**Kick-off: two-axis frame gantry manipulator with suction tool and belt conveyor**

Plants that make flat panels still stack them by hand. Their automation teams want one machine per line that takes a sheet off a belt and lays it on a pallet beside it. We expect to sell 60 a year.

**Work.** Airtight sheets, 1,000 mm wide, 1,050 to 1,350 mm long, at least 2 mm thick, up to 10 kg. A worker lays them on centred, but not square; they must lie square on the stack. One sheet every 10 s, two shifts.

**Neighbours.** The feed table fixes the belt's top at 740 ± 5 mm. The stack's middle lies 1,350 mm to the left of the belt's middle. The first sheet goes down at 210 mm above the floor, and the stack grows to 1,000 mm. Pallet trucks swing in from an aisle at that end, so nothing may stand on the floor more than 1.1 m left of the belt's middle.

**Room.** Floor 3.4 x 2.6 m, headroom 3.5 m, mass up to 750 kg. It comes in pieces through a door 2.4 m square.

**Supply.** 230 V single phase, 16 A, 2.2 kW; air at 0.6 MPa.

**Surroundings.** Indoors, with board dust.

**Safety.** Emergency stop of category 1 to IEC 60204-1. A raised load stays up when power fails. The customer fences the cell; operating controls must be usable from outside it.

**Money.** Build cost €13,000. Tooling for the whole product may cost €5,000, once.

**Our shop.** We build take-out robots and welded machine frames. One pair of fitters assembles each machine, so alignment must not depend on long measuring.

## Design

## What a 10 s sheet asks of the axes

The cups wait 1,265 mm above the floor. A pick is then 525 mm down, a lay up to 1,055 mm, and the carry 1,350 mm. At 5 m/s² and the speeds below, the moves take 2 x 0.74 + 2 x 1.26 + 2 x 1.29 = 6.6 s. With 1 s for gripping and releasing, that is 7.6 s.

I estimate the carriage at 27 kg, the arm at 19 and the tool at 12. With the sheet that is 68 kg along the beam, or 78 kg with the motor's inertia, and 41 kg on the lift. The hardest case under power is an emergency stop. I limit the lift belt's pull to 1,400 N and the traverse's to 700 N, so the carriage brakes at 700 / 78 = 9.0 m/s².

## A stack place without posts

| Choice | Taken | Rejected, and why |
|---|---|---|
| Support over the stack | Four legs round the belt, braced overhang | Legs at the far corners stand 2 m from the belt's middle; the limit is 1.1 m |
| Lift | One rigid arm that moves whole | A two-stage arm is lower, but needs a second rail and belt; 3.5 m of headroom makes that needless cost |
| Traverse drive | Motor on the carriage, belt clamped to the beam | A motor at the beam's end needs an endless belt of over 4.3 m instead of 2.46 m, and the lift motor must ride anyway |
| Grip | 30 cups of 25 mm | With a dozen large cups, each one that loses its seal costs a twelfth of the grip |

The frame is 3,000 mm long and overhangs the left legs by 1,100 mm. It is 100 x 4 mm tube. Another 2 mm of wall on 20 m of tube would add 110 kg, against a mass margin of 80 to 150 kg. The legs, with their braces, and the lower crossmembers are bolted on through plates, so the largest piece at the door is the top frame, 2,060 mm wide. No tie joins the front and rear legs; the conveyor's sills do that.

## Beam and carriage

The beam is 180 x 5 mm tube on supports 2,640 mm apart. Under 68 kg at mid-span it sags 667 x 2,640³ / (48 x 206,000 x 1.78e7) = 0.07 mm; the frame's 100 mm tube would sag 0.5 mm. Two size 20 rails lie on its rear face, where little dust settles on them. Their seats are milled after the welded beam is stress-relieved, and each has a shoulder to push the rail against. Dowels in the carriage plate do the same for the lift's ball blocks, so the fitters align these by contact. The arm's rail has no shoulder and is set with a gauge.

Without power no drive limits the traverse's pull, so I reckon the guides for 18 m/s², twice the limited braking. With the arm fully down, the tool, sheet and arm then turn on the two lift blocks with about 700 N m. Over 195 mm that is 3.6 kN a block, or 4.0 kN with the push itself, against a rating of 26.5 kN.

## One drive, used twice

Both axes use a 750 W servo of 2.39 N m at 3,000 rpm, and the same 24-tooth pulley, idlers and 20 mm belt. A turn moves 192 mm.

| Axis | Reducer | Needed | Rated force | Speed |
|---|---|---|---|---|
| Traverse | 7:1 | 78 x 5 = 390 N | 490 N | 1.37 m/s |
| Lift | 10:1 | 41 x 9.8 + 61 x 5 = 707 N for the 0.2 s of speeding up, with 20 kg for the motor's inertia; 402 N at steady speed | 700 N, and up to 1,400 N briefly | 0.96 m/s |

Two 80 mm idlers wrap the belt 233° round the pulley. They suit only belts with high-flex steel cords. The reducer's shaft carries both strands, about 1.5 kN, which the order must name.

The lift's brake holds 4 N m x 10 / 30.6 mm = 1,300 N against a weight of about 400 N. The traverse overruns into a 175 J buffer with ½ x 78 x 1.37² = 73 J.

## Holding the sheet

The cup bars are kept short for a 1,050 mm sheet and carry six cups each; five such rows hold 30 x 17 = 510 N. At 9.0 m/s² and a friction of 0.5, the sheet needs 10 x (9.8 + 9.0 / 0.5) = 278 N. The cups hold 1.8 times the need; vacuum handling asks for 1.5 to 2. This sets the traverse's limit of 700 N: at 1,400 N the carriage would brake at 18 m/s², and the sheet would need 10 x (9.8 + 18 / 0.5) = 458 N, which leaves only 1.1 times. At 700 N the stop takes 0.15 s of the 0.2 s before the torque is cut. A 0.5 mm restrictor in each stem keeps the vacuum up when some cups are open. The rows hang on T-slot bars and can be moved.

## Squaring on the belt

The belt pushes the sheet against two stops, set 0.5 mm above it and moved along the rails to suit the sheet's length. The bed is closed, so the belt slips under a waiting sheet. A laser sensor at each stop sees the sheet 55 mm before it arrives, so that the belt can creep from there. The stops fix the position, so a 400 W induction gearmotor without encoder is enough. The bed begins 20 mm behind the tail roller's crest, which leaves a 3.4 mm slot, and 10.7 mm at the end of the belt's take-up. The belt has no holes, as a finger in one could be drawn into that slot.

## Materials and processes at 60 a year

| Pieces | Material | Process |
|---|---|---|
| Frame tubes, beam | S235 | Sawn, welded, powder coated |
| Flanges, feet, pads | S235 | Laser-cut; some drilled or tapped |
| Arm | 6063 | Extruded to our section, sawn, rail land milled |
| Carriage plate, deck, motor plates | 6061 | Milled, anodised |
| Conveyor frame, tool bars | 6063 T-slot profile | Sawn, mostly drilled |
| Rollers | S235 | Drawn tube, turned journals, welded |
| Bed, stop plates | 304 | Laser-cut; bed folded |
| Cabinet, hood, tray | DC01 | Laser-cut, folded |
| Pulley and belt guards | PETG | Printed |

Apart from drilling jigs, the arm's die is the only dedicated tool. It gives the rail land, the screw bosses and the duct for the vacuum tubes in one section. Guards are printed because moulds would exceed the tooling money.

Bought: servos, reducers, rails, belts, bearings, chains, cups, ejectors, switchgear and pendant.

## Cables, hoses and stopping

One chain before the beam carries the motor, brake, encoder and signal cables and the air tube. A second rises beside the arm with two vacuum tubes, which continue inside the arm. On a stop the controller brakes the axes; 0.2 s later the relay drops both contactors, the servos' torque and the brake's supply. Cabinet door and pendant face outward on the right.

## Building and servicing it

1. Stand the legs and bolt in the lower crossmembers.
2. Lower in the finished conveyor, then fit the top frame and beam.
3. Fit the carriage, hoist the arm into its blocks and pin it with the M12 parking screw.
4. Add deck, drives, belts and guards, then tool, chains and cabinet.

The parking screw stows on the carriage and pins the raised arm again for service.

## Check against the brief

The model that follows still lacks the clamp on the arm's rail, the catch or air tank for the sheet, the resistors in the traverse's braking circuit and the cabinet's filters, which are all called for below; these hold up its release.

| Target | Verdict |
|---|---|
| 10 kg sheet | Met while the axes move one at a time: 278 N needed, 510 N held |
| Sheet sizes | Width met: belt 1,300 mm wide. Length met down to 1,050 mm: the 1,000 mm cup bars end 25 mm short of the stops, where bars of 1,240 mm would land on them below 1,250 mm. The ends of a 1,350 mm sheet reach 225 mm beyond the last cups; their sag is to be tested |
| 2 mm thickness | Met: stops 0.5 mm above the belt |
| Square on the stack | To be tested |
| 10 s a sheet, two shifts | 7.6 s calculated; to be tested. The life of belts, reducers and bearings in two shifts isn't worked out yet |
| Belt at 740 ± 5 mm | Met on a level floor: 738.5 mm; elsewhere the feet need shims |
| Stack middle at 1,350 mm | Met: reach 1,510 mm |
| Lay at 210 mm; stack 1,000 mm | Met: cups reach 185 mm and travel at 1,265 mm |
| Floor clear beyond 1.1 m | Met: foot plates end at 980 mm |
| Floor 3.4 x 2.6 m | Met with the cabinet's door shut: 3.06 x 2.41 m with the mains plug lying behind. The door swings out to 3.49 m, 1.5 m above the floor; unless the buyer allows this, it needs two leaves |
| Headroom 3.5 m | Met in use: 3,143 mm. Fitting is to be tested: the arm enters its blocks from above, which takes 3.45 m, so it must be slung below its top |
| Door 2.4 m | Met: 2,060 mm |
| 750 kg | Met on an estimate of 600 to 670 kg; weigh the first |
| 230 V, 2.2 kW | Not shown: ratings add up to 2,050 W, and losses would take more than the 150 W left. With one axis moving at a time it is 750 + 400 + 150 = 1,300 W before losses; the controller must keep to that, and the draw is to be tested |
| Air 0.6 MPa | Grip at this pressure to be tested |
| Load held without power | Arm met while its belt is whole: 1,300 N against 400 N; missed if the belt breaks. Sheet still missed, as it stays up only while the air lasts. The ejectors' supply valves open without current, so each ejector goes on drawing and keeps up with five open cups, 5 x 2 = 10 l/min; behind the non-return valves alone, a single leaking cup would spoil the vacuum for its half of the tool within seconds. How long the sheet holds is to be tested, also in mid-carry, where the traverse's motor brakes through its shorted windings and no drive limits the pull. At 18 m/s² the cups hold only 1.1 times the need, so resistors in that braking circuit must be sized to keep it to 9.0 m/s². For when the air runs out, a catch under the sheet must be added, or an air tank for a time that the buyer has yet to name |
| Stop category 1 | Built in; to be tested |
| Controls outside the fence | Met: door and pendant face out on the right |
| Dust | Sealed bearings on the conveyor's rollers, wipers on the ball blocks; to be tested. Missed at the cabinet: its fan and vents have no filters, which must be added. The idlers' bearings must be ordered sealed |
| €13,000 | Not costed, which has to be done before release; served by the shared drive, sawn tube, catalogue profile and plain gearmotor |
| €5,000 tooling | Not costed; one extrusion die and the drilling jigs, whose prices are still to be asked |

Weak spots that stay open:
- Nothing centres the sheet sideways, so the stack repeats the worker's error, and a skewed sheet also shifts as it turns on the corner that arrives first. The buyer must say how far the stack may stray; if it strays further, the belt needs side guides.
- The belt supplier must confirm the 80 mm idlers.
- A long fall after a broken lift belt would damage the stop. The buffer takes only a full-speed overrun, an estimated 39 J of its 49 J. The arm could strike someone in the cell, so a spring-applied clamp on its rail must hold it whenever the drives are off; room and cost are to be worked out.
- The closed belt lets no air in under a sheet; whether sheets lift off it freely is to be tested.
- Without current the ejectors go on using air, so the plant's air valve must be shut after the last shift.

design.py (build123d, millimetres) builds the pieces and their assembly, and ends with product, the parts list, where each made piece names the folder of its shop programs. Its other words: bodies: what moves as one, the first standing still; joins: how the copies of a body hold; joints: a tree, each at 0 in the pose drawn; stops: copies that meet at the end of a range; loops: pins that close a linkage; couples: gears, screws, belts and cables; cables: drawn only; order: each copy with the way it comes from, and how far; show: about six seconds of the product at work; yearly: how many are made in a year; spec: the ratings, loads, sizes and flows of such a product; drives: what moves each axis; tools: tool points with their payload. Part 1 of 5:

FILE: design.py
"""Two-axis frame gantry manipulator with a suction tool and its belt conveyor."""

import math
from contextlib import contextmanager

from build123d import *


LEFT, RIGHT, FRONT, BACK, DOWN, UP = (-1, 0, 0), (1, 0, 0), (0, -1, 0), (0, 1, 0), (0, 0, -1), (0, 0, 1)
SIDES = (-1, 1)

# Threads (ISO 261), clearance holes (ISO 273) and heads: diameter, height, key
PITCH = {3: 0.5, 4: 0.7, 5: 0.8, 6: 1, 8: 1.25, 10: 1.5, 12: 1.75}
CLEAR = {3: 3.4, 4: 4.5, 5: 5.5, 6: 6.6, 8: 9, 10: 11, 12: 13.5}
CAP_HEAD = {4: (7, 4, 3), 5: (8.5, 5, 4), 6: (10, 6, 5), 8: (13, 8, 6), 10: (16, 10, 8), 12: (18, 12, 10)}
BUTTON_HEAD = {3: (5.7, 1.65, 2), 4: (7.6, 2.2, 2.5), 5: (9.5, 2.75, 3), 6: (10.5, 3.3, 4), 8: (14, 4.4, 5)}
SUNK_HEAD = 2.24  # ISO 10642: head diameter over thread diameter
DOWEL, DOWEL_L = 6, 20
DIAMOND_SHANK, DIAMOND_D, DIAMOND_W, DIAMOND_LAND = 6.02, 5.95, 4.5, 1.5  # a diamond pin's p6 shank and its head
RIVET_HOLE, RIVET_HEAD, RIVET_L = 11, 1.5, 15.4  # M8 blind rivet nut, as set
WASHER_T = 1  # ISO 7089 M5


def corners(a, b):
    return [(i * a / 2, j * b / 2) for i in SIDES for j in SIDES]


# Axes, from the home position
X_RANGE, Z_RANGE, OVERRUN = (-1580, 20), (-1080, 10), 10
X_RATIO, Z_RATIO, PAYLOAD = 7, 10, 10

# Frame
TUBE, TUBE_WALL, TUBE_R = 100, 4, 8
FRAME_L, FRAME_W, FRAME_TOP = 3000, 1900, 1530
FRAME_D = 2000
LEG_X, LEG_Y = (FRAME_W - TUBE) / 2, (FRAME_D - TUBE) / 2
FRAME_END = FRAME_W / 2 - FRAME_L
CAP_T = 3
PLATE, PLATE_T, PLATE_HOLES = 160, 15, corners(124, 124)
LEG_TOP = FRAME_TOP - TUBE - 2 * PLATE_T
GUSSET_W, GUSSET_H, GUSSET_T = 25, 35, 8
VENT = 20  # lets the air out of a tube as it is welded shut
LOWER_Z = 405
FLANGE_H, LEG_FLANGE_T, CROSS_FLANGE_T, FLANGE_HOLES = 170, 12, 10, corners(64, 136)
LOWER_L = FRAME_W - 2 * (TUBE + LEG_FLANGE_T + CROSS_FLANGE_T)
BRACE, BRACE_WALL, BRACE_R, BRACE_ANGLE, BRACE_X = 50, 3, 6, 32, -1705
BRACE_L = (-FRAME_W / 2 - BRACE_X) / math.cos(math.radians(BRACE_ANGLE))
BRACE_PLATE_L, BRACE_HOLES = 110, corners(76, 76)
CROSS_X = (FRAME_END + TUBE / 2, 640, LEG_X)  # top crossmembers, clear of the arm's way
CROSS_L = FRAME_D - 2 * TUBE

# Profile rails (ISO 12090): rail width, height, waist, screw, counterbore and its depth; block top, gap, width, length, steel length, holes, thread depth
GUIDE_20 = dict(w=20, h=17.5, waist=14.6, screw=5, head=9.5, sink=8.5, top=30, gap=4.6, wide=44, long=77.5, steel=50.5, holes=corners(36, 32), deep=6)
GUIDE_25 = dict(w=23, h=22, waist=16.6, screw=6, head=11, sink=9, top=40, gap=5.5, wide=48, long=84, steel=58, holes=corners(35, 35), deep=8)
RAIL_PITCH = 60

# Beam
BEAM, BEAM_L, BEAM_X, BEAM_Y = 180, 2636, -670, -230
BEAM_WALL, BEAM_R = 5, 10
BEAM_PAD_T, BEAM_FOOT_T, BEAM_BOLTS = 12, 10, [(32, y) for y in (-60, 0, 60)]
BEAM_BOTTOM = FRAME_TOP + BEAM_PAD_T + BEAM_FOOT_T
BEAM_Z, BEAM_TOP, BEAM_BACK = BEAM_BOTTOM + BEAM / 2, BEAM_BOTTOM + BEAM, BEAM_Y + BEAM / 2
BULKHEAD_T, BEAM_COVER_T, BEAM_COVER_HOLES = 8, 2, corners(120, 120)
BEAM_SCREWS = [(203, 15), (246, 15)]  # the two screws in the front face
X_RAIL_L, X_RAIL_X, X_RAIL_GAUGE = 2040, -760, 120
PAD_W, PAD_STOCK, PAD_T = 30, 12, 10
LUG_W, LUG_H, LUG_T = 80, 80, 15
X_BUFFER, Z_BUFFER, Z_BUFFER_H, BUFFER_STUD = 50, 40, 30, 15  # those of X are as high as wide; each stops its axis from full speed
STRIKER_T, STRIKER_SCREWS = 8, [(0, -8), (0, 8)]
FLAG_L, FLAG_W, FLAG_T, FLAG_HOLES = 40, 36, 10, [(-10, 0), (10, 0)]  # the wall behind a flag stays out of the switches' free zone (IEC 60947-5-2)
SENSOR_D, SENSOR_L, SENSOR_GAP = 12, 80, 2  # M12 x 1 barrel
TRAY_X, TRAY_Y, TRAY_T, TRAY_LIP = (-2020, 665), (-402, -285), 2, 12
TRAY_SCREWS = [(BEAM_X + 400 * k, -298) for k in range(-3, 4)]

# HTD 8M belts, pulleys and idlers
BELT_PITCH, BELT_W, BELT_T, TOOTH_H, TOOTH_BASE, TOOTH_TIP = 8, 20, 2.2, 3.2, 5, 2.4
PULLEY_TEETH, PULLEY_W, PULLEY_FLANGE = 24, 28, 68
PULLEY_TURN = PULLEY_TEETH * BELT_PITCH
PULLEY_R = PULLEY_TURN / (2 * math.pi) - 0.7
IDLER_D, IDLER_W, IDLER_BORE = 80, 26, 28  # a belt with high-flex steel cords may be bent backward round 80
IDLER_SPREAD, IDLER_DROP = 54, 53
IDLERS = [(s * IDLER_SPREAD, -IDLER_DROP) for s in SIDES]
OVERWRAP = math.degrees(math.atan2(IDLER_DROP, IDLER_SPREAD) - math.acos((PULLEY_R + BELT_T + IDLER_D / 2) / math.hypot(IDLER_SPREAD, IDLER_DROP)))
BELT_LANE = 16  # from a motor plate to the middle of its belt
IDLER_Z = BELT_LANE - IDLER_W / 2
PIN_COLLAR, PIN_SUNK, PIN_L, PIN_TAP = 19, 4, 33, 15
CLIP_GROOVE, CLIP_GROOVE_W = 14.3, 1.1  # DIN 471 15 x 1
BEARING_6002, BEARING_2205 = (15, 20.4, 32, 9), (25, 32, 52, 18)  # ISO 15: bore, inner ring, outside, width
RACEWAY, BALL_ROWS = 46, 14  # inside a 2205
SEAT_FIT, HOUSING_FIT, SLIDING_FIT, LEAD_IN = 0.01, 0.02, 0.02, 0.5  # a bearing's turning ring is tight (k6 or N7), and its standing ring slides (g6 or H7)
IDLER_SEAT, BLOCK_SEAT = BEARING_6002[2] - HOUSING_FIT, BEARING_2205[2] + SLIDING_FIT
SPACER_BORE, SPACER_D, SPACER_L = 15.5, 20, IDLER_W - 2 * BEARING_6002[3]  # between an idler's inner rings
END_WASHER, END_WASHER_T = 28, 8
CLAMP_L, CLAMP_W, CLAMP_T, CLAMP_HOLES = 60, 45, 4, corners(40, 33)
ANCHOR_T, ANCHOR_H, CHANNEL_W, GROOVE_W, GROOVE_DEEP, GROOVES = 8, 10, BELT_W + 0.2, 6, 3.5, 7
SLIDE_LUG_L, SLIDE_LUG_H, SLIDE_TRAVEL = 36, 18, 12
SLIDE_SLOTS = [(-(CLAMP_L + SLIDE_LUG_L) / 2, s * 12) for s in SIDES]
JACK_H, JACK_GAP, JACK_T = 10, 8, 15
X_SLIDE_X, X_BELT_SPAN, Z_BELT_SPAN = -1892, 272 * BELT_PITCH, 193 * BELT_PITCH
PULLEY_RISE = ANCHOR_T + BELT_T + IDLER_D / 2 + IDLER_DROP
LOOP_TEETH = 29  # what the way round idlers and pulley adds to a belt
GUARD_R, GUARD_WALL, GUARD_GAP, GUARD_LIFT = 41, 2.5, 2, 0.5
GUARD_PILLARS, GUARD_PILLAR_L = [(s * 48, -4) for s in SIDES], 40

# Servos (80 mm frame) and planetary reducers
SERVO, SERVO_PILOT, SERVO_SHAFT, SERVO_FLANGE = 80, 70, 19, 8
X_SERVO_L, Z_SERVO_L = 120, 155
SERVO_HOLES = corners(90 / math.sqrt(2), 90 / math.sqrt(2))
PLUG_OUT, PLUG_W = 50, 20
REDUCER, REDUCER_L, REDUCER_PILOT, SHAFT, KEY, KEY_L, KEY_DEEP = 90, 85, 80, 20, 6, 20, 3.5  # DIN 6885 key
REDUCER_HOLES = corners(100 / math.sqrt(2), 100 / math.sqrt(2))
HUB_SCREW, HUB_SLIT = (13.5, 4, 16 - REDUCER_L), 1.5
MOTOR_PLATE_T, MOTOR_PLATE_HALF, MOTOR_PLATE_LOW, MOTOR_PLATE_HIGH, REDUCER_SINK = 12, 82, 68, 48, 6.5

# Carriage
CARRIAGE_X, CARRIAGE_T = (-159, 200), 20
CARRIAGE_BACK = BEAM_BACK + PAD_T + GUIDE_20["top"] + CARRIAGE_T
CARRIAGE_Y = CARRIAGE_BACK - CARRIAGE_T / 2
CARRIAGE_LOW, TONGUE_X, TOP_BUFFER_X = 1495, 30, 120
X_BLOCKS = [(x, s * X_RAIL_GAUGE / 2) for x in (-115, 155) for s in SIDES]
Z_BLOCKS, X_BLOCK_SINK, Z_BLOCK_SINK = (1527, 1722), 9, 7
DATUM_OUT, DATUM_SPAN = 8, 48  # dowels that the ball blocks are pushed against
PARK_X, STOW_X, PARK_SCREW = 140, -105, (12, 120)  # for service the screw leaves its stowage and pins the raised arm to the carriage
DECK_Z, DECK_T, DECK_FRONT = BEAM_TOP + 20, 15, BEAM_Y - BELT_LANE
DECK_TOP = DECK_Z + DECK_T
DECK_SCREWS, DECK_DOWELS = (-115, -40, 25, 188), (-75, 172)
X_DRIVE_X, X_PLATE_SCREWS, Z_PLATE_SCREWS = 120, (0, 104, 120), (-12, 12, 36)
X_SENSORS = (-75, -50, -25)  # left limit, right limit, home
Z_SENSORS = [(158, 1507), (178, 1522), (158, 1537)]  # home, upper limit, lower limit
LEAD_D, LEADS, COMB_L, COMB_W, COMB_H = 4, [X_SENSORS[2] - 12.5 * k for k in range(6)], 82, 8, 12  # the sensors' leads
COMB_X = (LEADS[0] + LEADS[-1]) / 2
HOOD_L, HOOD_W, HOOD_H, HOOD_T, HOOD_X, HOOD_Y = 172, 130, 100, 1.5, -73, -250
HOOD_BASE_T = 8
HOOD_Z = DECK_TOP + HOOD_BASE_T
HOOD_BASE_SCREWS, HOOD_PILLARS = [(-52, 53), (-52, 20), (73, 53), (73, 30)], [(22, -50), (22, -12)]
HOOD_PORTS, HOOD_PORT_Z, HOOD_GROMMET, HOOD_SLOT = (-25, 25), 55, 40, 12
EJECTORS, EJECTOR_W, EJECTOR_L, EJECTOR_H, EJECTOR_HOLES = [(41, -25), (61, -25)], 20, 64, 80, (-20, 12)
NIPPLE_L = 16  # between the ejectors
BOARD_W, BOARD_L, BOARD_T, BOARD_R, BOARD_HOLES, BOARD_RISE = 90, 100, 1.6, 2, corners(50, 90), 10
BOARD_INPUTS = [(-38, -42 + 12 * k) for k in range(8)]
BOARD_OUTPUTS, BOARD_LINK = [(38, -43 + 10 * k) for k in range(4)], (38, 22)
HOOD_BOARD = (-32, -8)

# Arm; its pieces have their origin on the rail's line
ARM_X, ARM_Z, ARM_L = 70, 1445, 1650
ARM_LEFT, LAND_RIGHT, ARM_RIGHT = -28, 18, 116
LAND_Y = CARRIAGE_BACK + GUIDE_25["top"]
ARM_FRONT, ARM_BACK, ARM_WALL, ARM_FACE_WALL, LAND_WALL, ARM_BOSS = -25, 25, 3.5, 7, 9, 12
ARM_PORTS = [(ARM_LEFT + 6, LAND_Y + 7), (ARM_LEFT + 6, ARM_BACK - 6), (ARM_RIGHT - 6, ARM_BACK - 6), (ARM_RIGHT - 6, ARM_FRONT + 6)]
ARM_TOP = ARM_Z + ARM_L
Z_RAIL_L, Z_BELT_X = 1620, 41
Z_RAIL_UP = Z_RAIL_L / 2 + 1  # the rail runs down to the foot, so the lower block stays on it while the buffer gives
Z_SLIDE_UP = JACK_GAP + SLIDE_LUG_L + CLAMP_L / 2
Z_FLAGS = [((Z_SENSORS[0][0] + Z_SENSORS[1][0]) / 2 - ARM_X, z - ARM_Z) for z in (Z_SENSORS[0][1] - FLAG_L / 2, Z_SENSORS[2][1] - Z_RANGE[0] + OVERRUN / 2 + FLAG_L / 2)]
ARM_CAP_T, ARM_FOOT_T, ARM_FOOT_X, ARM_FOOT_Y, ARM_FOOT_SINK, ARM_FOOT_BORE = 10, 15, (-60, 142), (-110, 60), 7, 30
HEAD_W, HEAD_H, HEAD_SINK, HEAD_Y, HEAD_SCREWS = 55, 28, 9, (-67, 5), [(0, -26), (0, -6)]
EYE_BOLT = (44, -8)  # M8 thread for hoisting the arm
Z_STOP_SCREWS = (7, 21)
Z_STOP_W, Z_STOP_Y = 30, HEAD_Y[0] - Z_BUFFER / 2
ANVIL_T, ANVIL_Z, ANVIL_SCREWS = 15, DECK_TOP + 2 * MOTOR_PLATE_HALF, (-120, -106)
Z_PLATE_X = Z_BELT_X - BELT_LANE - MOTOR_PLATE_T / 2
Z_STOP_LOW = ANVIL_Z + ANVIL_T + Z_BUFFER_H + OVERRUN - Z_RANGE[0] - ARM_TOP - ARM_CAP_T
HOSE_Y, HOSE_Z, GROMMET = -7.5, 2215, 25

# Cable chains
LINK, LINK_H, LINK_W, LINK_SIDE, LINK_BAR, LINK_EYE, LINK_PIN, LINK_BEND = 50, 32, 72, 6, 4, 13.5, 8, 46
SEPARATORS, SEPARATOR_T = (-10.5, 13), 2  # the motor cables lie between them
END_L, END_SEAT, END_FLOOR, END_SCREW, END_GAUGE = 44, 17, 4, 30, 30
X_CHAIN_X, X_CHAIN_Y, X_CHAIN = -1131, -360, (1, 4, 22)  # hinges before, in and after the bend
Z_CHAIN_Z, Z_CHAIN_SPAN, Z_CHAIN = 2036, 165, (11, 5, 3)
CHAIN_BRACKET_T, CHAIN_BRACKET_W, CHAIN_BRACKET_L, CHAIN_BRACKET_Y, CHAIN_BRACKET_Z = 5, 36, 150, -52, 2250
CHAIN_BRACKET_SCREWS = [(y, z) for _, y in ARM_PORTS[:2] for z in (20, 70)]
X_CHAIN_RISE = DECK_TOP - BEAM_BOTTOM - 2 * END_SEAT
Z_CHAIN_X = ARM_X + ARM_LEFT - CHAIN_BRACKET_T - END_SEAT - Z_CHAIN_SPAN
POST_T, POST_W, POST_Y, POST_Z, POST_FLANGE_TOP, POST_HOLE_Z = 3, 46, -45, 1640, 2004, 1933
POST_X, POST_SCREWS, POST_SPACER_W, POST_SPACER_L = -136, (1660, 1735), 30, 110

# Tool; its face is 120 square with four M8 screws, and two dowels that let it on one way only
MOUNT, MOUNT_H, MOUNT_BORE, MOUNT_SCREWS, MOUNT_DOWELS = 120, 50, 70, corners(44, 100), [(-47, 42), (47, 42)]
MOUNT_KEEPERS, MOUNT_SINK = [(-47, -42), (47, 22)], 22  # they keep the mount on the arm when the tool is off
MOUNT_Z = ARM_Z - ARM_FOOT_T - MOUNT_H
TOOL_PLATE_L, TOOL_PLATE_W, TOOL_PLATE_T = 330, 200, 10
BAR, SADDLE_T = 20, 5
SPINE_X, SPINE_L, TOOL_BAR_Y, TOOL_BAR_L = 140, 800, 375, 1060
SPINE_SCREWS = corners(2 * SPINE_X, 160)
SPINE_TOP = MOUNT_Z - TOOL_PLATE_T
TOOL_BAR_Z = SPINE_TOP - 3 * BAR
CUP_BAR_W, CUP_BAR_T, CUP_BAR_L = 25, 10, 1000  # short enough to stay clear of the stops when these are set for the shortest sheet
ROWS = [187 * k for k in range(-2, 3)]
STEMS = [150 * k for k in range(-3, 4) if k]
STEM_NOSE, STEM_TEE, TEE_ARM, CUP_D, CUP_H = 33, 41, 16, 25, 12
RESTRICTOR = 0.5  # an open cup leaks 2 l/min through it, so a circuit keeps -70 kPa with five cups open
MANIFOLD_X, MANIFOLD_W, MANIFOLD_L, MANIFOLD_H, MANIFOLD_PORT = 105, 30, 110, 22, 14
MANIFOLD_OUTLETS, MANIFOLD_SCREWS = (-45, -15, 15, 45), (-30, 30)

# T-slot profiles: cell, slot mouth, lip, pocket width, depth of its straight sides, floor width, depth, core hole, corner radius
SLOT_8 = dict(cell=40, mouth=8.2, lip=4.5, wide=20, side=7.2, floor=9.6, deep=12.2, core=6.8, r=4)
SLOT_6 = dict(cell=BAR, mouth=6.2, lip=1.6, wide=10.4, side=3.8, floor=5.8, deep=6, core=4.2, r=1.5)
CELL = SLOT_8["cell"]

# Conveyor
SILL_X, SILL_Z, CONVEYOR_Y = 620, LOWER_Z + TUBE / 2, (-1230, 980)
SILL_L, SILL_MID = CONVEYOR_Y[1] - CONVEYOR_Y[0], sum(CONVEYOR_Y) / 2
TRESTLES = (CONVEYOR_Y[0] + CELL / 2, CONVEYOR_Y[1] - CELL / 2)
TIES = (TRESTLES[0], 880)
STRUT_L, SHOE_T, SHOE_L, SHOE_SCREWS = 70, 10, 180, (114, 140)
TRESTLE_Z = SILL_Z + 2 * CELL + STRUT_L
SIDE_X, SIDE_Z = 682, TRESTLE_Z + 2 * CELL + SHOE_T
BLOCK_L, BLOCK_W, TAKE_UP, TAKE_UP_SCREW = 95, 45, 20, 140  # the gap is set from 12 to 33
SPLICE_Y, SPLICE_H, SPLICE_T = (-46, 120), 70, 6  # plates that keep the tail blocks in line with the rails
SPLICE_BLOCK, SPLICE_RAIL = [(s * 36, 0) for s in SIDES], [(105, s * CELL / 2) for s in SIDES]
SIDE_L, SIDE_Y = SILL_L - 2 * BLOCK_L - TAKE_UP, SILL_MID + TAKE_UP / 2
BED_BARS, BED_T, BED_W, BED_LIP, BED_SCREWS = [310 * k for k in range(-3, 4)], 1.5, 1270, 34, (-500, 0, 500)
BED_NOSE = 20  # the bed begins so close behind the tail roller's crest that it carries the belt almost from there
BED_EAR, BED_RELIEF = 60, 3  # beside the nose, an ear at each edge is folded down
BED_LIP_SCREWS = ([s * (BED_W - BED_EAR) / 2 for s in SIDES], BED_SCREWS)
ROLLER_D, ROLLER_WALL, ROLLER_L, ROLLER_Z = 80, 5, 1250, SIDE_Z + BED_T
ROLLERS = (CONVEYOR_Y[0] + BLOCK_L / 2, CONVEYOR_Y[1] - BLOCK_L / 2)
JOURNAL_PLUG, JOURNAL_SHOULDER, JOURNAL_NECK, END_FLOAT = 40, 30, 24, 0.5
JOURNAL_GAP = SIDE_X + CELL / 2 - BLOCK_W - END_FLOAT - ROLLER_L / 2
BLOCK_RELIEF, BLOCK_HOLE = 46, 25
BAND_W, BAND_T = 1300, 2  # without holes, in which a finger could be drawn into the slot at the tail roller
VEE_X, VEE_W, VEE_H, VEE_FLANK, VEE_PLAY = 643, 10, 6, 20, 1  # a K10 guide under each edge of the belt runs against the rollers' coned ends
CLEAT_L, CLEAT_H, CLEAT_T = 60, 36, 8
BAND_TOP = ROLLER_Z + ROLLER_D / 2 + BAND_T
STOP_L, STOP_H, STOP_T, STOP_X = 480, 70, 3, 380
STOP_Y, STOP_GAP, STOP_SCREWS = 750, 0.5, (-200, 200)  # set along the rails to half the sheet's length, and on a feeler gauge over the belt
STOP_ARM_W, STOP_ARM_T, STOP_FOOT_L, STOP_FOOT_T, STOP_FOOT_SCREWS, STOP_CLIP_X = 60, 15, 130, 6, (15, 115), 520
STOP_ARM_Z = SIDE_Z + CELL + STOP_FOOT_T + STOP_ARM_T / 2
PHOTOCELL, PHOTOCELL_SCREWS = (22, 32, 12), [(-16, -11), (-16, 11)]
EYE_TILT, EYE_BACK, EYE_RISE, EYE_WINDOW = 30, 11, 40, (18, 8)
EYE_X, EYE_SCREWS, EYE_BRACKET, EYE_BRACKET_T = 300, [(0, 12), (0, 38)], (12, 50, 48), 2
EYE_ASIDE = 37.5
HOLD_L, HOLD_H, HOLD_W, HOLD_T, HOLD_SCREWS = 150, 32, 60, 4, (80, 130)
CORNER, CORNER_T, CORNER_HOLE = 35, 4, 22
GEAR, GEAR_PILOT, GEAR_HOLES, GEAR_Z = 104, 40, corners(85, 85), 589
DRIVE_CENTRES, BRACKET_T, BRACKET_SCREWS, PULLEY_OUT = 28 * BELT_PITCH, 6, (-125, -50, 25), 10
BRACKET_HOLES = [(y, SIDE_Z + s * CELL / 2 - GEAR_Z) for y in BRACKET_SCREWS for s in SIDES]
DRIVE_SLOPE = math.asin((ROLLER_Z - GEAR_Z) / DRIVE_CENTRES)
GEAR_Y = ROLLERS[1] - DRIVE_CENTRES * math.cos(DRIVE_SLOPE)
JOURNAL_PULLEY = JOURNAL_GAP + END_FLOAT + BLOCK_W + PULLEY_OUT
GUARD_H, GUARD_BOSSES, GUARD_FOOT = 46, (85, 130), 7

# Cabinet; its pieces have their origin at the front left corner of its floor
CABINET_X, CABINET_Y, CABINET_W, CABINET_D, CABINET_H = 663, -980, 264, 500, 410
CABINET_T, CABINET_BASE_T, CABINET_LIP = 1.5, 4, 22
CABINET_Z = FRAME_TOP + RIVET_HEAD + CABINET_BASE_T
CABINET_BOLTS = (-870, -530)
BASE_EARTH_AT, COVER_EARTH_AT, LUG_REACH = (205, 14), (380, 260), 22
EARTH_BAR_AT, EARTH_BAR, EARTH_BAR_SCREWS, EARTH_WAYS = (0, -160), (170, 12, 8), [(-77, 0), (77, 0)], [(12 * k, 0) for k in range(-5, 6)]
FAN, FAN_T, FAN_BORE, FAN_HOLES, FAN_AT, GRILLE, GRILLE_T = 120, 25, 115, corners(105, 105), (130, 295), 125, 8
LAMP_AT, LAMP_SCREWS, LAMP_POLE, LAMP_D, LAMP_FOOT, LAMP_TIER = (30, 374), [(0, -18), (0, 18)], (18, 16), 50, 118, 46
SIGN_L, SIGN_H, SIGN_FOOT, SIGN_X, SIGN_SCREWS = 163, 36, 28, 145, [(-60, 18), (60, 18)]
HINGE_D, HINGE_L, HINGE_AT, HINGES_Z, DOOR_SWING = 10, 50, (CABINET_W + 6, CABINET_D + 6), (50, 310), 120
DOOR_Y, HINGE_FOOT, HINGE_LEAF = (3, 486), 20, 34
DOOR_CLIP_AT, ROOF_CLIP_AT, BIGHT_Z = (390, 335), (215, 345), 250  # the door's wires hang in a bight between two clips
LOCK_AT, LOCK_D, LOCK_L, LOCK_SQUARE, TONGUE_T = (45, CABINET_H / 2), 22, 18, 8, 3
CONTROL_HOLE = 22.3  # IEC 60947-5-1
CONTROLS = {"Pendant socket": (220, 95), "Guard socket": (220, 165)}  # in the rear wall
DOOR_CONTROLS = {"Emergency stop": (300, 65), "Isolator": (210, 65)}  # they face out of the cell
PENDANT, PENDANT_Z, PENDANT_HOOK, PENDANT_LEAD = (170, 240, 42), 1030, 70, 7  # parked behind the front right leg, facing out of the cell
PENDANT_STOP, PENDANT_START, SCREEN, SCREEN_Y = (50, 88), (-45, 88), (140, 105), 0
HOLDER_X, HOLDER_L, HOLDER_H, HOLDER_T = LEG_X + 26, 150, 150, 4
HANK_AT, HANK_W, HANK_H, HANK_TURNS = (LEG_X + 23, -780), 140, 240, 6  # the pendant's spare lead
GLAND_AT, GLAND, CORD, CORD_LANE, MAINS_PLUG_D = (168, 80), 20, 9, 18, 50  # an M20 x 1.5 gland
CONTACTS_L, CONTACTS = 45, corners(18, 30) + corners(18, 10)
ENTRY_AT, ENTRY_L, ENTRY_H, ENTRY_T, ENTRY_SCREWS = (137, 35), 216, 40, 10, [(-100, 0), (100, 0)]
SLEEVES = {"gearmotor": 8, "conveyor earth": 4, "left photocell": 4, "right photocell": 4, "beam earth": 4, "pressure switch": 4,
           "signals": 8, "Z encoder": 6, "Z brake": 4.5, "Z power": 7.5, "X power": 7.5, "X encoder": 6, "frame earth": 4}  # the cables' diameters
ENTRY_HOLES = {name: (14 * (k - (len(SLEEVES) - 1) / 2), d) for k, (name, d) in enumerate(SLEEVES.items())}
CLIP_W, CLIP_L, CLIP_H, CLIP_WALL = 54, 20, 14, 2  # cable clips
REGULATOR_AT, REGULATOR_SCREWS = (95, 200), [(-14, 0), (14, 0)]
VENTS = [(x, 290 + 12 * k) for x in (85, 180) for k in range(8)]
PANEL_L, PANEL_H, PANEL_T, PANEL_RISE, PANEL_SCREWS = 450, 385, 4, 10, corners(426, 361)
DIN_L, DIN_H, DIN_AT, DIN_SCREWS = 310, 7.5, (-60, -85), [(-145, 0), (145, 0)]  # EN 60715 TH35
PANEL_BOARD = (150, -85)
UNIT_ROW, EAR_T, SOCKET_PITCH = 85, 3, 24
# Units on the panel: place along it, width, height, depth, sockets
UNITS = {"X drive": (-165, 50, 160, 150, ("mains", "earth", "motor", "encoder", "command", "STO")),
         "Z drive": (-105, 50, 160, 150, ("mains", "earth", "motor", "encoder", "command", "STO", "resistor", "brake supply", "brake")),
         "Inverter": (-35, 68, 140, 135, ("mains", "earth", "motor", "command")),
         "Motion controller": (35, 50, 160, 120, ("24 V", "Safety relay", "carriage board", "cabinet board", "X drive", "pendant", "Z drive", "Inverter")),
         "Power supply": (110, 40, 125, 113, ("0 V", "24 V", "live", "neutral", "earth")),
         "Braking resistor": (180, 20, 150, 40, ("resistor",))}
# Units on the rail: place along it, width, height, depth, terminals
DIN_UNITS = {"Breaker": (-178, 36, 80, 68, 4), "Mains filter": (-136, 45, 85, 60, 5), "Contactor 1": (-89, 45, 77, 80, 10), "Contactor 2": (-42, 45, 77, 80, 10),
             "Safety relay": (5, 45, 95, 80, 14), "Terminal block": (54, 50, 60, 42, 12)}
RELAY_TERMINALS = ("17", "18", "27", "28", "A2", "S33", "A1", "S34", "S11", "S12", "S21", "S22", "33", "34")

HOLES = []  # the machined holes of the pieces built so far


# ---------------------------------------------------------------- features

def at(point, z=UP, x=None):
    """A place whose own z and x axes point these ways."""
    return Plane(origin=point, z_dir=z, x_dir=x or (BACK if abs(Vector(z).X) > 0.9 else RIGHT)).location


def on(z, points):
    return [(x, y, z) for x, y in points]


def around(centres, pattern):
    return [(a + u, b + v) for a, b in centres for u, v in pattern]


def rail_holes(length):
    count = length // RAIL_PITCH
    return [(k - (count - 1) / 2) * RAIL_PITCH for k in range(count)]


def block(x, y, z, mode=Mode.ADD):
    """A box between limits; a single number is a width about the origin."""
    limits = [s if isinstance(s, tuple) else (-s / 2, s / 2) for s in (x, y, z)]
    with Locations(tuple((a + b) / 2 for a, b in limits)):
        Box(*(abs(b - a) for a, b in limits), mode=mode)


def boss(points, d, height, way=UP, mode=Mode.ADD):
    with Locations(*[at(p, way) for p in points]):
        Cylinder(d / 2, height, align=(Align.CENTER, Align.CENTER, Align.MIN), mode=mode)


def disc(d, z0, z1, mode=Mode.ADD):
    boss([(0, 0, z0)], d, z1 - z0, mode=mode)


def pierce(points, d, depth, way=DOWN):
    boss(points, d, depth, way, Mode.SUBTRACT)


def hexagon(across, z0, z1, mode=Mode.ADD):
    with BuildSketch(Plane.XY.offset(z0)) as section:
        RegularPolygon(across / 2, 6, major_radius=False)
    extrude(section.sketch, amount=z1 - z0, mode=mode)


def outline(points, plane=Plane.XY):
    """A polygon; a third number is the radius of that corner."""
    turn = sum(a[0] * b[1] - b[0] * a[1] for a, b in zip(points, points[1:] + points[:1]))
    with BuildSketch(plane) as shape:
        Polygon(*[p[:2] for p in (points if turn > 0 else points[::-1])], align=None)
        for r in sorted({p[2] for p in points if len(p) > 2}):
            fillet([v for v in shape.vertices() if any(len(p) > 2 and p[2] == r and math.dist(p[:2], (v.X, v.Y)) < 0.001 for p in points)], r)
    return shape.sketch


def rounded(x, y, r, z=0):
    (x0, x1), (y0, y1) = [s if isinstance(s, tuple) else (-s / 2, s / 2) for s in (x, y)]
    return outline([(x0, y0, r), (x1, y0, r), (x1, y1, r), (x0, y1, r)], Plane.XY.offset(z))


def folded(path, t, plane=Plane.XY):
    """The section of a sheet that lies left of a path which turns left; the bends' inner radius is t."""
    ways = [(Vector(b) - Vector(a)).normalized() for a, b in zip(path, path[1:])]
    normals = [Vector(-w.Y, w.X) * t for w in ways]
    inner = [Vector(p) + n for p, n in zip(path, [normals[0], *(a + b for a, b in zip(normals, normals[1:])), normals[-1]])]
    side = lambda points, r: [(p.X, p.Y, r) if 0 < k < len(path) - 1 else (p.X, p.Y) for k, p in enumerate(points)]
    return outline(side(map(Vector, path), 2 * t) + side(inner, t)[::-1], plane)


def turned(profile):
    """The half section of a round piece from (diameter, z) points."""
    return outline([(d / 2, z) for d, z in profile], Plane.XZ)


def drill(points, d, depth, way=DOWN, blind=False, counterbore=None, countersink=None, **finish):
    pierce(points, d, depth, way)
    with Locations(*[at(p, way) for p in points]):
        if counterbore:
            Cylinder(counterbore[0] / 2, counterbore[1], align=(Align.CENTER, Align.CENTER, Align.MIN), mode=Mode.SUBTRACT)
        if countersink:
            Cone(countersink / 2, d / 2, (countersink - d) / 2, align=(Align.CENTER, Align.CENTER, Align.MIN), mode=Mode.SUBTRACT)
    HOLES.extend(dict(at=tuple(p), along=way, d=d, depth=depth, blind=blind, counterbore=counterbore, countersink=countersink, **finish) for p in points)


def tap(points, size, depth, way=DOWN, blind=False, pitch=None):
    """A thread at its major diameter; a blind one is drilled three pitches deeper."""
    pitch = pitch or PITCH[size]
    pierce(points, size, depth, way)
    drill(points, round(size - pitch + 0.01, 1), depth + 3 * pitch * blind, way, blind, tap=size, pitch=pitch, thread=depth)


def ream(points, depth, way=DOWN, blind=False):
    drill(points, DOWEL, depth, way, blind, countersink=DOWEL + 2 * LEAD_IN, ream=True)


def sunk(size):
    return round(SUNK_HEAD * size, 2)


def square_tube(size, wall, r, plane=Plane.YZ):
    with BuildSketch(plane) as section:
        RectangleRounded(size, size, r)
        RectangleRounded(size - 2 * wall, size - 2 * wall, r - wall, mode=Mode.SUBTRACT)
    return section.sketch


def slot_profile(series, cells):
    """Outline and voids of a T-slot profile, one cell wide and so many cells high."""
    cell = series["cell"]
    half = [(series["mouth"] / 2, 0), (series["mouth"] / 2, series["lip"]), (series["wide"] / 2, series["lip"]), (series["wide"] / 2, series["side"]), (series["floor"] / 2, series["deep"])]
    slot = [(-u, v) for u, v in half] + half[::-1]
    w, h, rim = cell / 2, cell * cells / 2, []
    for (x, y), (dx, dy), count in (((-w, -h), (1, 0), 1), ((w, -h), (0, 1), cells), ((w, h), (-1, 0), 1), ((-w, h), (0, -1), cells)):
        rim.append((x, y, series["r"]))
        rim += [(x + dx * (cell * (k + 0.5) + u) - dy * v, y + dy * (cell * (k + 0.5) + u) + dx * v) for k in range(count) for u, v in slot]
    square = lambda x, y, a, b, r: [(x - a, y - b, r), (x + a, y - b, r), (x + a, y + b, r), (x - a, y + b, r)]
    core = series["core"] / 2
    voids = [square(0, cell * (k + 0.5) - h, core, core, core - 0.01) for k in range(cells)]
    if cells == 2:
        voids.append(square(0, 0, 0.42 * cell, 0.16 * cell, 1))
    if cell >= 40:
        voids += [square(x, y, 2.8, 2.8, 2) for x, y in corners(2 * w - 10, 2 * h - 10)]
    return rim, voids


def hollow_section(rim, voids, plane=Plane.YZ):
    with BuildSketch(plane) as section:
        add(outline(rim))
        for void in voids:
            add(outline(void), mode=Mode.SUBTRACT)
    return section.sketch


# ---------------------------------------------------------------- frame

def make_leg():
    with BuildPart() as leg:
        extrude(square_tube(TUBE, TUBE_WALL, TUBE_R), amount=LEG_TOP - PLATE_T)
    return leg.part


def make_long_member():
    with BuildPart() as member:
        extrude(square_tube(TUBE, TUBE_WALL, TUBE_R), amount=FRAME_L - 2 * CAP_T)
        drill([(2 * TUBE, 0, -TUBE / 2)], 6, TUBE_WALL, UP)  # vent
    return member.part


def make_top_crossmember():
    with BuildPart() as member:
        extrude(square_tube(TUBE, TUBE_WALL, TUBE_R), amount=CROSS_L / 2, both=True)
        drill([(y, 0, TUBE / 2) for y in CABINET_BOLTS], RIVET_HOLE, TUBE_WALL)
    return member.part


def make_lower_crossmember():
    with BuildPart() as member:
        extrude(square_tube(TUBE, TUBE_WALL, TUBE_R), amount=LOWER_L / 2, both=True)
        drill([(s * (SILL_X + CELL / 2 + x), 0, TUBE / 2) for s in SIDES for x in HOLD_SCREWS], RIVET_HOLE, TUBE_WALL)
    return member.part


def make_brace():
    slope = math.radians(BRACE_ANGLE)
    with BuildPart() as brace:
        extrude(square_tube(BRACE, BRACE_WALL, BRACE_R, Plane.YZ.offset(-BRACE)), amount=BRACE_L + 2 * BRACE)
        split(bisect_by=Plane((0, 0, 0), z_dir=(math.sin(slope), -math.cos(slope), 0)))
        split(bisect_by=Plane((BRACE_L, 0, 0), z_dir=(-math.cos(slope), -math.sin(slope), 0)))
    return brace.part


def make_tube_cap():
    with BuildPart() as cap:
        extrude(rounded(TUBE - 2, TUBE - 2, TUBE_R - 1), amount=CAP_T)
    return cap.part


def make_foot_plate():
    with BuildPart() as plate:
        extrude(rounded(PLATE, PLATE, 6), amount=PLATE_T)
        pierce(on(PLATE_T, PLATE_HOLES), 15, PLATE_T)  # for M12 floor anchors
        pierce([(0, 0, PLATE_T)], VENT, PLATE_T)
    return plate.part


def make_foot_gusset():
    with BuildPart() as gusset:
        extrude(outline([(8, 0), (GUSSET_W, 0), (GUSSET_W, 3), (3, GUSSET_H), (0, GUSSET_H), (0, 8)]), amount=GUSSET_T)
    return gusset.part


def make_leg_head():
    with BuildPart() as plate:
        extrude(rounded(PLATE, PLATE, 6), amount=PLATE_T)
        drill(on(PLATE_T, PLATE_HOLES), CLEAR[12], PLATE_T)
    return plate.part


def make_leg_pad():
    with BuildPart() as pad:
        extrude(rounded(PLATE, PLATE, 6), amount=PLATE_T)
        tap(on(0, PLATE_HOLES), 12, PLATE_T, UP)
    return pad.part


def make_leg_flange():
    with BuildPart() as flange:
        extrude(rounded(TUBE, FLANGE_H, 6), amount=LEG_FLANGE_T)
        tap(on(LEG_FLANGE_T, FLANGE_HOLES), 10, LEG_FLANGE_T)
    return flange.part


def make_cross_flange():
    with BuildPart() as flange:
        extrude(rounded(TUBE, FLANGE_H, 6), amount=CROSS_FLANGE_T)
        pierce(on(CROSS_FLANGE_T, FLANGE_HOLES), CLEAR[10], CROSS_FLANGE_T)
        pierce([(0, 0, CROSS_FLANGE_T)], VENT, CROSS_FLANGE_T)
    return flange.part


def make_brace_plate():
    with BuildPart() as plate:
        extrude(rounded(BRACE_PLATE_L, TUBE, 6), amount=PLATE_T)
        pierce([(0, 0, PLATE_T)], VENT, PLATE_T)
        drill(on(PLATE_T, BRACE_HOLES), CLEAR[10], PLATE_T)
    return plate.part


def make_brace_pad():
    with BuildPart() as pad:
        extrude(rounded(BRACE_PLATE_L, TUBE, 6), amount=PLATE_T)
        tap(on(0, BRACE_HOLES), 10, PLATE_T, UP)
    return pad.part


def make_beam_pad():
    with BuildPart() as pad:
        extrude(rounded(TUBE, BEAM, 6), amount=BEAM_PAD_T)
        tap(on(BEAM_PAD_T, BEAM_BOLTS), 10, BEAM_PAD_T)
    return pad.part


# ---------------------------------------------------------------- beam

X_FLAGS = (X_SENSORS[0] + X_RANGE[0] - OVERRUN / 2 - FLAG_L / 2, X_SENSORS[2] + FLAG_L / 2)
X_JACK_X = X_SLIDE_X - CLAMP_L / 2 - SLIDE_LUG_L - JACK_GAP - JACK_T / 2
JACK_SCREWS = [(0, y) for _, y in CLAMP_HOLES[:2]]


def make_beam():
    half = BEAM / 2
    with BuildPart() as beam:
        extrude(square_tube(BEAM, BEAM_WALL, BEAM_R), amount=BEAM_L / 2, both=True)
        tap(on(half, around([(X_SLIDE_X + X_BELT_SPAN - BEAM_X, 0)], CLAMP_HOLES) + around([(X_JACK_X - BEAM_X, 0)], JACK_SCREWS)), 5, BEAM_WALL)
        tap(on(half, around([(X_SLIDE_X - BEAM_X, 0)], SLIDE_SLOTS)), 5, BEAM_WALL)
        tap([(x + u - BEAM_X, half, 0) for x in X_FLAGS for u, _ in FLAG_HOLES], 4, BEAM_WALL, FRONT)
        tap([(x - BEAM_X, y - BEAM_Y, -half) for x, y in TRAY_SCREWS], 5, BEAM_WALL, UP)
        tap([(x - BEAM_X, -half, z) for x, z in BEAM_SCREWS], 5, BEAM_WALL, BACK)
    return beam.part


def make_beam_foot():
    with BuildPart() as foot:
        extrude(rounded(TUBE, BEAM, 6), amount=BEAM_FOOT_T)
        pierce(on(BEAM_FOOT_T, BEAM_BOLTS), 12, BEAM_FOOT_T)
    return foot.part


def make_bulkhead():
    inside = BEAM - 2 * BEAM_WALL - 0.2
    with BuildPart() as bulkhead:
        extrude(rounded(inside, inside, BEAM_R - BEAM_WALL), amount=BULKHEAD_T)
        pierce([(0, 0, BULKHEAD_T)], 110, BULKHEAD_T)  # hand hole
        tap(on(BULKHEAD_T, BEAM_COVER_HOLES), 4, BULKHEAD_T)
    return bulkhead.part


def make_beam_cover():
    with BuildPart() as cover:
        extrude(rounded(BEAM, BEAM, BEAM_R), amount=BEAM_COVER_T)
        pierce(on(BEAM_COVER_T, BEAM_COVER_HOLES), CLEAR[4], BEAM_COVER_T)
    return cover.part


def make_rail_pad():
    with BuildPart() as pad:
        block(X_RAIL_L, PAD_W, (0, PAD_STOCK))
        block(X_RAIL_L, (-PAD_W / 2, GUIDE_20["w"] / 2), (PAD_T, PAD_STOCK), Mode.SUBTRACT)  # seat and datum shoulder
        tap([(x, 0, PAD_T) for x in rail_holes(X_RAIL_L)], 5, PAD_T)
    return pad.part


def make_buffer_lug():
    with BuildPart() as lug:
        extrude(outline([(0, -LUG_H / 2), (LUG_W, -X_BUFFER / 2, 5), (LUG_W, X_BUFFER / 2, 5), (0, LUG_H / 2)]), amount=LUG_T)
        tap([(CARRIAGE_Y - BEAM_BACK, 0, LUG_T)], 8, LUG_T)
    return lug.part


def make_chain_tray():
    """Its origin lies under the beam's middle."""
    (x0, x1), (y0, y1) = [x - BEAM_X for x in TRAY_X], [y - BEAM_Y for y in TRAY_Y]
    with BuildPart() as tray:
        extrude(folded([(y0, TRAY_LIP), (y0, -TRAY_T), (y1, -TRAY_T)], TRAY_T, Plane.YZ.offset(x0)), amount=x1 - x0)
        for end, foot in ((x0, CROSS_X[0] + TUBE / 2 + 10), (x1, CROSS_X[1] - TUBE / 2 - 10)):  # room for the beam's feet
            block((end, foot - BEAM_X), (-BEAM / 2 - 4, y1), (-TRAY_T, 0), Mode.SUBTRACT)
        pierce([(x - BEAM_X, y - BEAM_Y, 0) for x, y in TRAY_SCREWS], CLEAR[5], TRAY_T)
        pierce([(X_CHAIN_X + END_SCREW - BEAM_X, X_CHAIN_Y + s * END_GAUGE / 2 - BEAM_Y, 0) for s in SIDES], CLEAR[4], TRAY_T)
    return tray.part


def make_flag():
    with BuildPart() as flag:
        extrude(rounded(FLAG_L, FLAG_W, 2), amount=FLAG_T)
        drill(on(FLAG_T, FLAG_HOLES), CLEAR[4], FLAG_T, countersink=sunk(4))
    return flag.part


def belt_seat():
    """A channel that guides the belt's end, with grooves for its teeth."""
    block(CLAMP_L, CHANNEL_W, (ANCHOR_T, ANCHOR_H), Mode.SUBTRACT)
    with BuildSketch(Plane.XY.offset(ANCHOR_T - GROOVE_DEEP)) as grooves:
        with GridLocations(BELT_PITCH, 0, GROOVES, 1):
            SlotCenterToCenter(BELT_W, GROOVE_W, rotation=90)
    extrude(grooves.sketch, amount=ANCHOR_H, mode=Mode.SUBTRACT)


def make_belt_anchor():
    with BuildPart() as anchor:
        block(CLAMP_L, CLAMP_W, (0, ANCHOR_H))
        belt_seat()
        drill(on(ANCHOR_H, CLAMP_HOLES), CLEAR[5], ANCHOR_H)
    return anchor.part


def make_tension_slide():
    back = -CLAMP_L / 2 - SLIDE_LUG_L
    with BuildPart() as slide:
        block(CLAMP_L, CLAMP_W, (0, ANCHOR_H))
        block((back, -CLAMP_L / 2), CLAMP_W, (0, SLIDE_LUG_H))
        block((-CLAMP_L / 2, 4 - CLAMP_L / 2), CLAMP_W, (ANCHOR_T, ANCHOR_H), Mode.SUBTRACT)  # run-out for the cutter
        belt_seat()
        with BuildSketch():
            with Locations(*SLIDE_SLOTS):
                SlotCenterToCenter(SLIDE_TRAVEL, GROOVE_W)
        extrude(amount=SLIDE_LUG_H, mode=Mode.SUBTRACT)
        tap(on(ANCHOR_H, CLAMP_HOLES), 5, ANCHOR_H)
        tap([(back, 0, JACK_H)], 8, 25, RIGHT, blind=True)
    return slide.part


def make_belt_clamp():
    with BuildPart() as clamp:
        extrude(rounded(CLAMP_L - 2, CLAMP_W, 3), amount=CLAMP_T)
        pierce(on(CLAMP_T, CLAMP_HOLES), CLEAR[5], CLAMP_T)
    return clamp.part


def make_jack_block():
    with BuildPart() as jack:
        block(JACK_T, CLAMP_W, (0, SLIDE_LUG_H))
        drill(on(SLIDE_LUG_H, JACK_SCREWS), CLEAR[5], SLIDE_LUG_H)
        drill([(-JACK_T / 2, 0, JACK_H)], CLEAR[8], JACK_T, RIGHT)
    return jack.part


# ---------------------------------------------------------------- carriage

Z_BLOCK_SCREWS = around([(ARM_X, z - BEAM_Z) for z in Z_BLOCKS], GUIDE_25["holes"])
SENSOR_HOLES = [(x, 0) for x in X_SENSORS] + [(x, z - BEAM_Z) for x, z in Z_SENSORS]
X_DATUMS = [(x, z + (GUIDE_20["wide"] + DOWEL) / 2) for x, z in X_BLOCKS if z < 0]
Z_DATUMS = [(ARM_X - (GUIDE_25["wide"] + DOWEL) / 2, z - BEAM_Z + s * DATUM_SPAN / 2) for z in Z_BLOCKS for s in SIDES]


def make_carriage_plate():
    """Seen from the beam, with the origin at the height of the beam's middle; the arm's side is z = 0."""
    (x0, x1), top, low, t = CARRIAGE_X, DECK_Z - BEAM_Z, CARRIAGE_LOW - BEAM_Z, CARRIAGE_T
    with BuildPart() as plate:
        extrude(outline([(x0, -BEAM / 2, 8), (TONGUE_X, -BEAM / 2, 15), (TONGUE_X, low, 8), (x1, low, 8), (x1, top, 3), (x0, top, 3)]), amount=t)
        drill(on(0, around(X_BLOCKS, GUIDE_20["holes"])), CLEAR[5], t, UP, counterbore=(10, X_BLOCK_SINK))
        drill(on(t, Z_BLOCK_SCREWS), CLEAR[6], t, counterbore=(11, Z_BLOCK_SINK))
        tap(on(t, SENSOR_HOLES), SENSOR_D, t, pitch=1)
        tap([(POST_X, z - BEAM_Z, t) for z in POST_SCREWS], 6, t)
        tap([(x, top, t / 2) for x in DECK_SCREWS], 8, 17, FRONT, blind=True)
        ream([(x, top, t / 2) for x in DECK_DOWELS], 12, FRONT, blind=True)
        tap([(TOP_BUFFER_X, low, t / 2)], 8, BUFFER_STUD + 2, BACK, blind=True)
        ream(on(t, X_DATUMS + Z_DATUMS), t)  # they line up the Z blocks, square to X
        tap([(x, 0, t) for x in (PARK_X, STOW_X)], PARK_SCREW[0], t)
        for x, way in zip(CARRIAGE_X, (RIGHT, LEFT)):
            tap([(x, z, t / 2) for _, z in STRIKER_SCREWS], 6, 19, way, blind=True)
    return plate.part


def make_striker():
    """It meets the whole face of an X buffer."""
    with BuildPart() as striker:
        extrude(rounded(X_BUFFER + 6, X_BUFFER + 6, 6), amount=STRIKER_T)
        drill(on(STRIKER_T, STRIKER_SCREWS), CLEAR[6], STRIKER_T, countersink=sunk(6))
    return striker.part


def make_deck():
    """The X idlers hang in its two front notches, and the tongue between them passes through the belt's loop; the lower Z idler dips into the rear notch."""
    (x0, x1), back, notch, tongue = CARRIAGE_X, CARRIAGE_BACK - 1, DECK_FRONT + PIN_L + 6, 8
    wall, bay = X_DRIVE_X - IDLER_SPREAD - IDLER_D / 2 - 3, ARM_X + Z_BELT_X - BELT_LANE
    bay_end, bay_front = bay + IDLER_Z + IDLER_W + PIN_L + 2, back - 32
    with BuildPart() as deck:
        extrude(outline([(x0, DECK_FRONT, 3), (wall, DECK_FRONT, 1), (wall, notch, 9), (X_DRIVE_X - tongue, notch, 9), (X_DRIVE_X - tongue, DECK_FRONT, 1),
                         (X_DRIVE_X + tongue, DECK_FRONT, 1), (X_DRIVE_X + tongue, notch, 9), (x1, notch, 8), (x1, back, 3),
                         (bay_end, back, 3), (bay_end, bay_front, 9), (bay, bay_front, 9), (bay, back, 3), (x0, back, 3)]), amount=DECK_T)
        drill([(x, CARRIAGE_Y, DECK_T) for x in DECK_SCREWS], CLEAR[8], DECK_T)
        ream([(x, CARRIAGE_Y, DECK_T) for x in DECK_DOWELS], DECK_T)
        tap(on(DECK_T, around([(HOOD_X, HOOD_Y)], HOOD_BASE_SCREWS)), 5, DECK_T)
        drill([(ARM_X + Z_PLATE_X, ARM_FRONT - PULLEY_RISE - v, 0) for v in Z_PLATE_SCREWS], CLEAR[6], DECK_T, UP)
        tap([(X_DRIVE_X - u, DECK_FRONT, DECK_T / 2) for u in X_PLATE_SCREWS], 6, 15, BACK, blind=True)
    return deck.part

def drive_seats():
    """The reducer's pilot bore and screws, the seats of the two idler pins and the guard's threads; the belt's side is z = 0."""
    t, d, c = MOTOR_PLATE_T, REDUCER_PILOT, LEAD_IN
    revolve(turned([(0, 0), (d + 2 * c, 0), (d, -c), (d, c - t), (d + 2 * c, -t), (0, -t)]), Axis.Z, mode=Mode.SUBTRACT)
    drill(on(0, REDUCER_HOLES), CLEAR[6], t, counterbore=(11, REDUCER_SINK))
    drill(on(-t, IDLERS), CLEAR[8], t, UP, countersink=sunk(8))
    pierce(on(0, IDLERS), PIN_COLLAR, PIN_SUNK)
    tap(on(0, GUARD_PILLARS), 5, t)


def make_x_motor_plate():
    low, high, lobe, waist = BEAM_TOP + PULLEY_RISE - DECK_Z, MOTOR_PLATE_HIGH, IDLER_SPREAD + 16, GUARD_PILLARS[1][0] + 8
    toe, toe_top = X_PLATE_SCREWS[-1] + 9, DECK_T - 1 - low
    with BuildPart() as plate:
        extrude(outline([(-lobe, -low, 3), (toe, -low, 3), (toe, toe_top, 3), (X_PLATE_SCREWS[1] - 6, toe_top, 10), (waist, 0, 15), (high, high, 15),
                         (-high, high, 15), (-lobe, -IDLER_DROP, 15)]), amount=-MOTOR_PLATE_T)
        drive_seats()
        drill([(u, DECK_Z + DECK_T / 2 - BEAM_TOP - PULLEY_RISE, 0) for u in X_PLATE_SCREWS], CLEAR[6], MOTOR_PLATE_T)
    return plate.part


def make_z_motor_plate():
    half, middle = MOTOR_PLATE_HALF, -MOTOR_PLATE_T / 2
    with BuildPart() as plate:
        extrude(outline([(-half, -MOTOR_PLATE_LOW, 3), (half, -MOTOR_PLATE_LOW, 3), (half, 0, 10), (MOTOR_PLATE_HIGH, MOTOR_PLATE_HIGH, 10), (-half, MOTOR_PLATE_HIGH, 3)]), amount=-MOTOR_PLATE_T)
        drive_seats()
        tap([(-half, v, middle) for v in Z_PLATE_SCREWS], 6, 17, RIGHT, blind=True)
        tap([(half, ARM_FRONT - PULLEY_RISE - y, middle) for y in ANVIL_SCREWS], 6, 12, LEFT, blind=True)
    return plate.part


def make_idler():
    seat, wide = IDLER_SEAT, BEARING_6002[3]
    c, w = LEAD_IN, IDLER_W
    half = [(IDLER_BORE, wide), (seat, wide), (seat, c), (seat + 2 * c, 0), (IDLER_D - 2 * c, 0), (IDLER_D, c)]
    with BuildPart() as idler:
        revolve(turned(half + [(d, w - z) for d, z in half[::-1]]), Axis.Z)
    return idler.part


def make_idler_spacer():
    return make_ring(SPACER_BORE, SPACER_D, SPACER_L)


def idler_pin_profile():
    seat, collar, c = BEARING_6002[0] - SLIDING_FIT, PIN_COLLAR - 0.03, LEAD_IN
    return [(seat - 2 * c, PIN_L), (seat, PIN_L - c), (seat, IDLER_Z), (collar, IDLER_Z), (collar, c - PIN_SUNK), (collar - 2 * c, -PIN_SUNK)]


def make_idler_pin():
    groove = IDLER_Z + IDLER_W
    with BuildPart() as pin:
        revolve(turned([(0, PIN_L), *idler_pin_profile(), (0, -PIN_SUNK)]), Axis.Z)
        revolve(turned([(CLIP_GROOVE, groove), (PIN_COLLAR, groove), (PIN_COLLAR, groove + CLIP_GROOVE_W), (CLIP_GROOVE, groove + CLIP_GROOVE_W)]), Axis.Z, mode=Mode.SUBTRACT)
        tap([(0, 0, -PIN_SUNK)], 8, PIN_TAP, UP, blind=True)
    return pin.part


def make_end_washer():
    with BuildPart() as washer:
        disc(END_WASHER, 0, END_WASHER_T)
        drill([(0, 0, END_WASHER_T)], CLEAR[8], END_WASHER_T, countersink=sunk(8))
    return washer.part


def pulley_guard(low, gap, end):
    """A shell on two pillars over pulley and idlers. It reaches so far below the pulley's axis, leaves this gap over the belt's straight run, and ends so far toward -x."""
    top, wide, belt_back = GUARD_PILLAR_L + GUARD_WALL, 4 * MOTOR_PLATE_HALF, -IDLER_DROP - IDLER_D / 2
    with BuildPart() as guard:
        for inset, mode in ((0, Mode.ADD), (GUARD_WALL, Mode.SUBTRACT)):
            with BuildSketch(Plane.XY.offset(GUARD_LIFT)) as section:
                Polygon((0, 0), IDLERS[0], (-IDLER_SPREAD, -PULLEY_RISE), (IDLER_SPREAD, -PULLEY_RISE), IDLERS[1], align=None)
                offset(amount=IDLER_D / 2 + GUARD_GAP + GUARD_WALL - inset)
            extrude(section.sketch, amount=top - GUARD_LIFT - inset, mode=mode)
        chamfer(guard.edges().group_by(Axis.Z)[-1], 1)
        block(wide, (-wide, -low), (0, top), Mode.SUBTRACT)
        block(wide, (-wide, belt_back + gap), (0, GUARD_PILLAR_L), Mode.SUBTRACT)
        block((-wide, -end), wide, (0, top), Mode.SUBTRACT)
        pierce(on(top, GUARD_PILLARS), CLEAR[5], GUARD_WALL)
    return guard.part


def make_x_pulley_guard():
    return pulley_guard(BEAM_TOP + PULLEY_RISE - DECK_TOP - 1, GUARD_GAP, IDLER_SPREAD + IDLER_D)


def make_z_pulley_guard():
    """It stands just over the deck, and the belt's upper clamp runs in under it."""
    return pulley_guard(PULLEY_RISE - 7, 2 * CLAMP_T, MOTOR_PLATE_HALF - 1)


def make_anvil():
    """It carries the buffer on which the arm's stop block lands."""
    left, right, front, back = -Z_BUFFER / 2, Z_PLATE_X + MOTOR_PLATE_T / 2, ANVIL_SCREWS[0] - 8, Z_STOP_Y + Z_BUFFER / 2
    with BuildPart() as anvil:
        extrude(rounded((left, right), (front, back), 3), amount=ANVIL_T)
        tap([(0, Z_STOP_Y, ANVIL_T)], 8, ANVIL_T)
        drill([(Z_PLATE_X, y, ANVIL_T) for y in ANVIL_SCREWS], CLEAR[6], ANVIL_T)
    return anvil.part


def chain_points(turns):
    """The hinges of a chain that leaves the origin along x, each with the heading of the link after it."""
    x = y = heading = 0
    points = []
    for turn in turns:
        heading += turn
        points.append((x, y, heading))
        x, y = x + LINK * math.cos(math.radians(heading)), y + LINK * math.sin(math.radians(heading))
    return points


def chain_turns(counts, span, rolled=0):
    """The angle at each hinge when the bend has rolled on by so many links; the free run slopes up to its end, span from the first run."""
    before, bent, after, slope = counts[0] + rolled, counts[1], counts[2] - rolled, 0
    shares = [max(0, min(k + 1, before + bent) - max(k, before)) for k in range(sum(counts))]
    for _ in range(30):
        turns = [(180 - slope) / bent * share for share in shares] + [slope]
        slope += math.degrees((span - chain_points(turns)[-1][1]) / (LINK * (after + bent / 2)))
    return turns


TOW_X = X_CHAIN_X - chain_points(chain_turns(X_CHAIN, X_CHAIN_RISE))[-1][0] + END_SCREW


def make_junction_base():
    """The junction box's floor; its tongue tows the X chain."""
    x, y, t = HOOD_L / 2, HOOD_W / 2, HOOD_BASE_T
    tow, tip = TOW_X - HOOD_X, X_CHAIN_Y - LINK_W / 2 - HOOD_Y
    with BuildPart() as base:
        extrude(outline([(-x, -y, 3), (tow - 25, -y, 6), (tow - 25, tip, 6), (x, tip, 6), (x, y, 3), (-x, y, 3)]), amount=t)
        drill(on(t, HOOD_BASE_SCREWS), CLEAR[5], t)
        drill([(a, b + v, t) for a, b in EJECTORS for v in EJECTOR_HOLES], CLEAR[4], t)
        tap(on(t, HOOD_PILLARS), 5, t)
        tap(on(t, around([HOOD_BOARD], BOARD_HOLES)), 3, t)
        tap([(tow, X_CHAIN_Y + s * END_GAUGE / 2 - HOOD_Y, t) for s in SIDES], 4, t)
    return base.part


HOOD_OUTLET = ((EJECTORS[0][0] + EJECTORS[1][0]) / 2, EJECTORS[0][1])
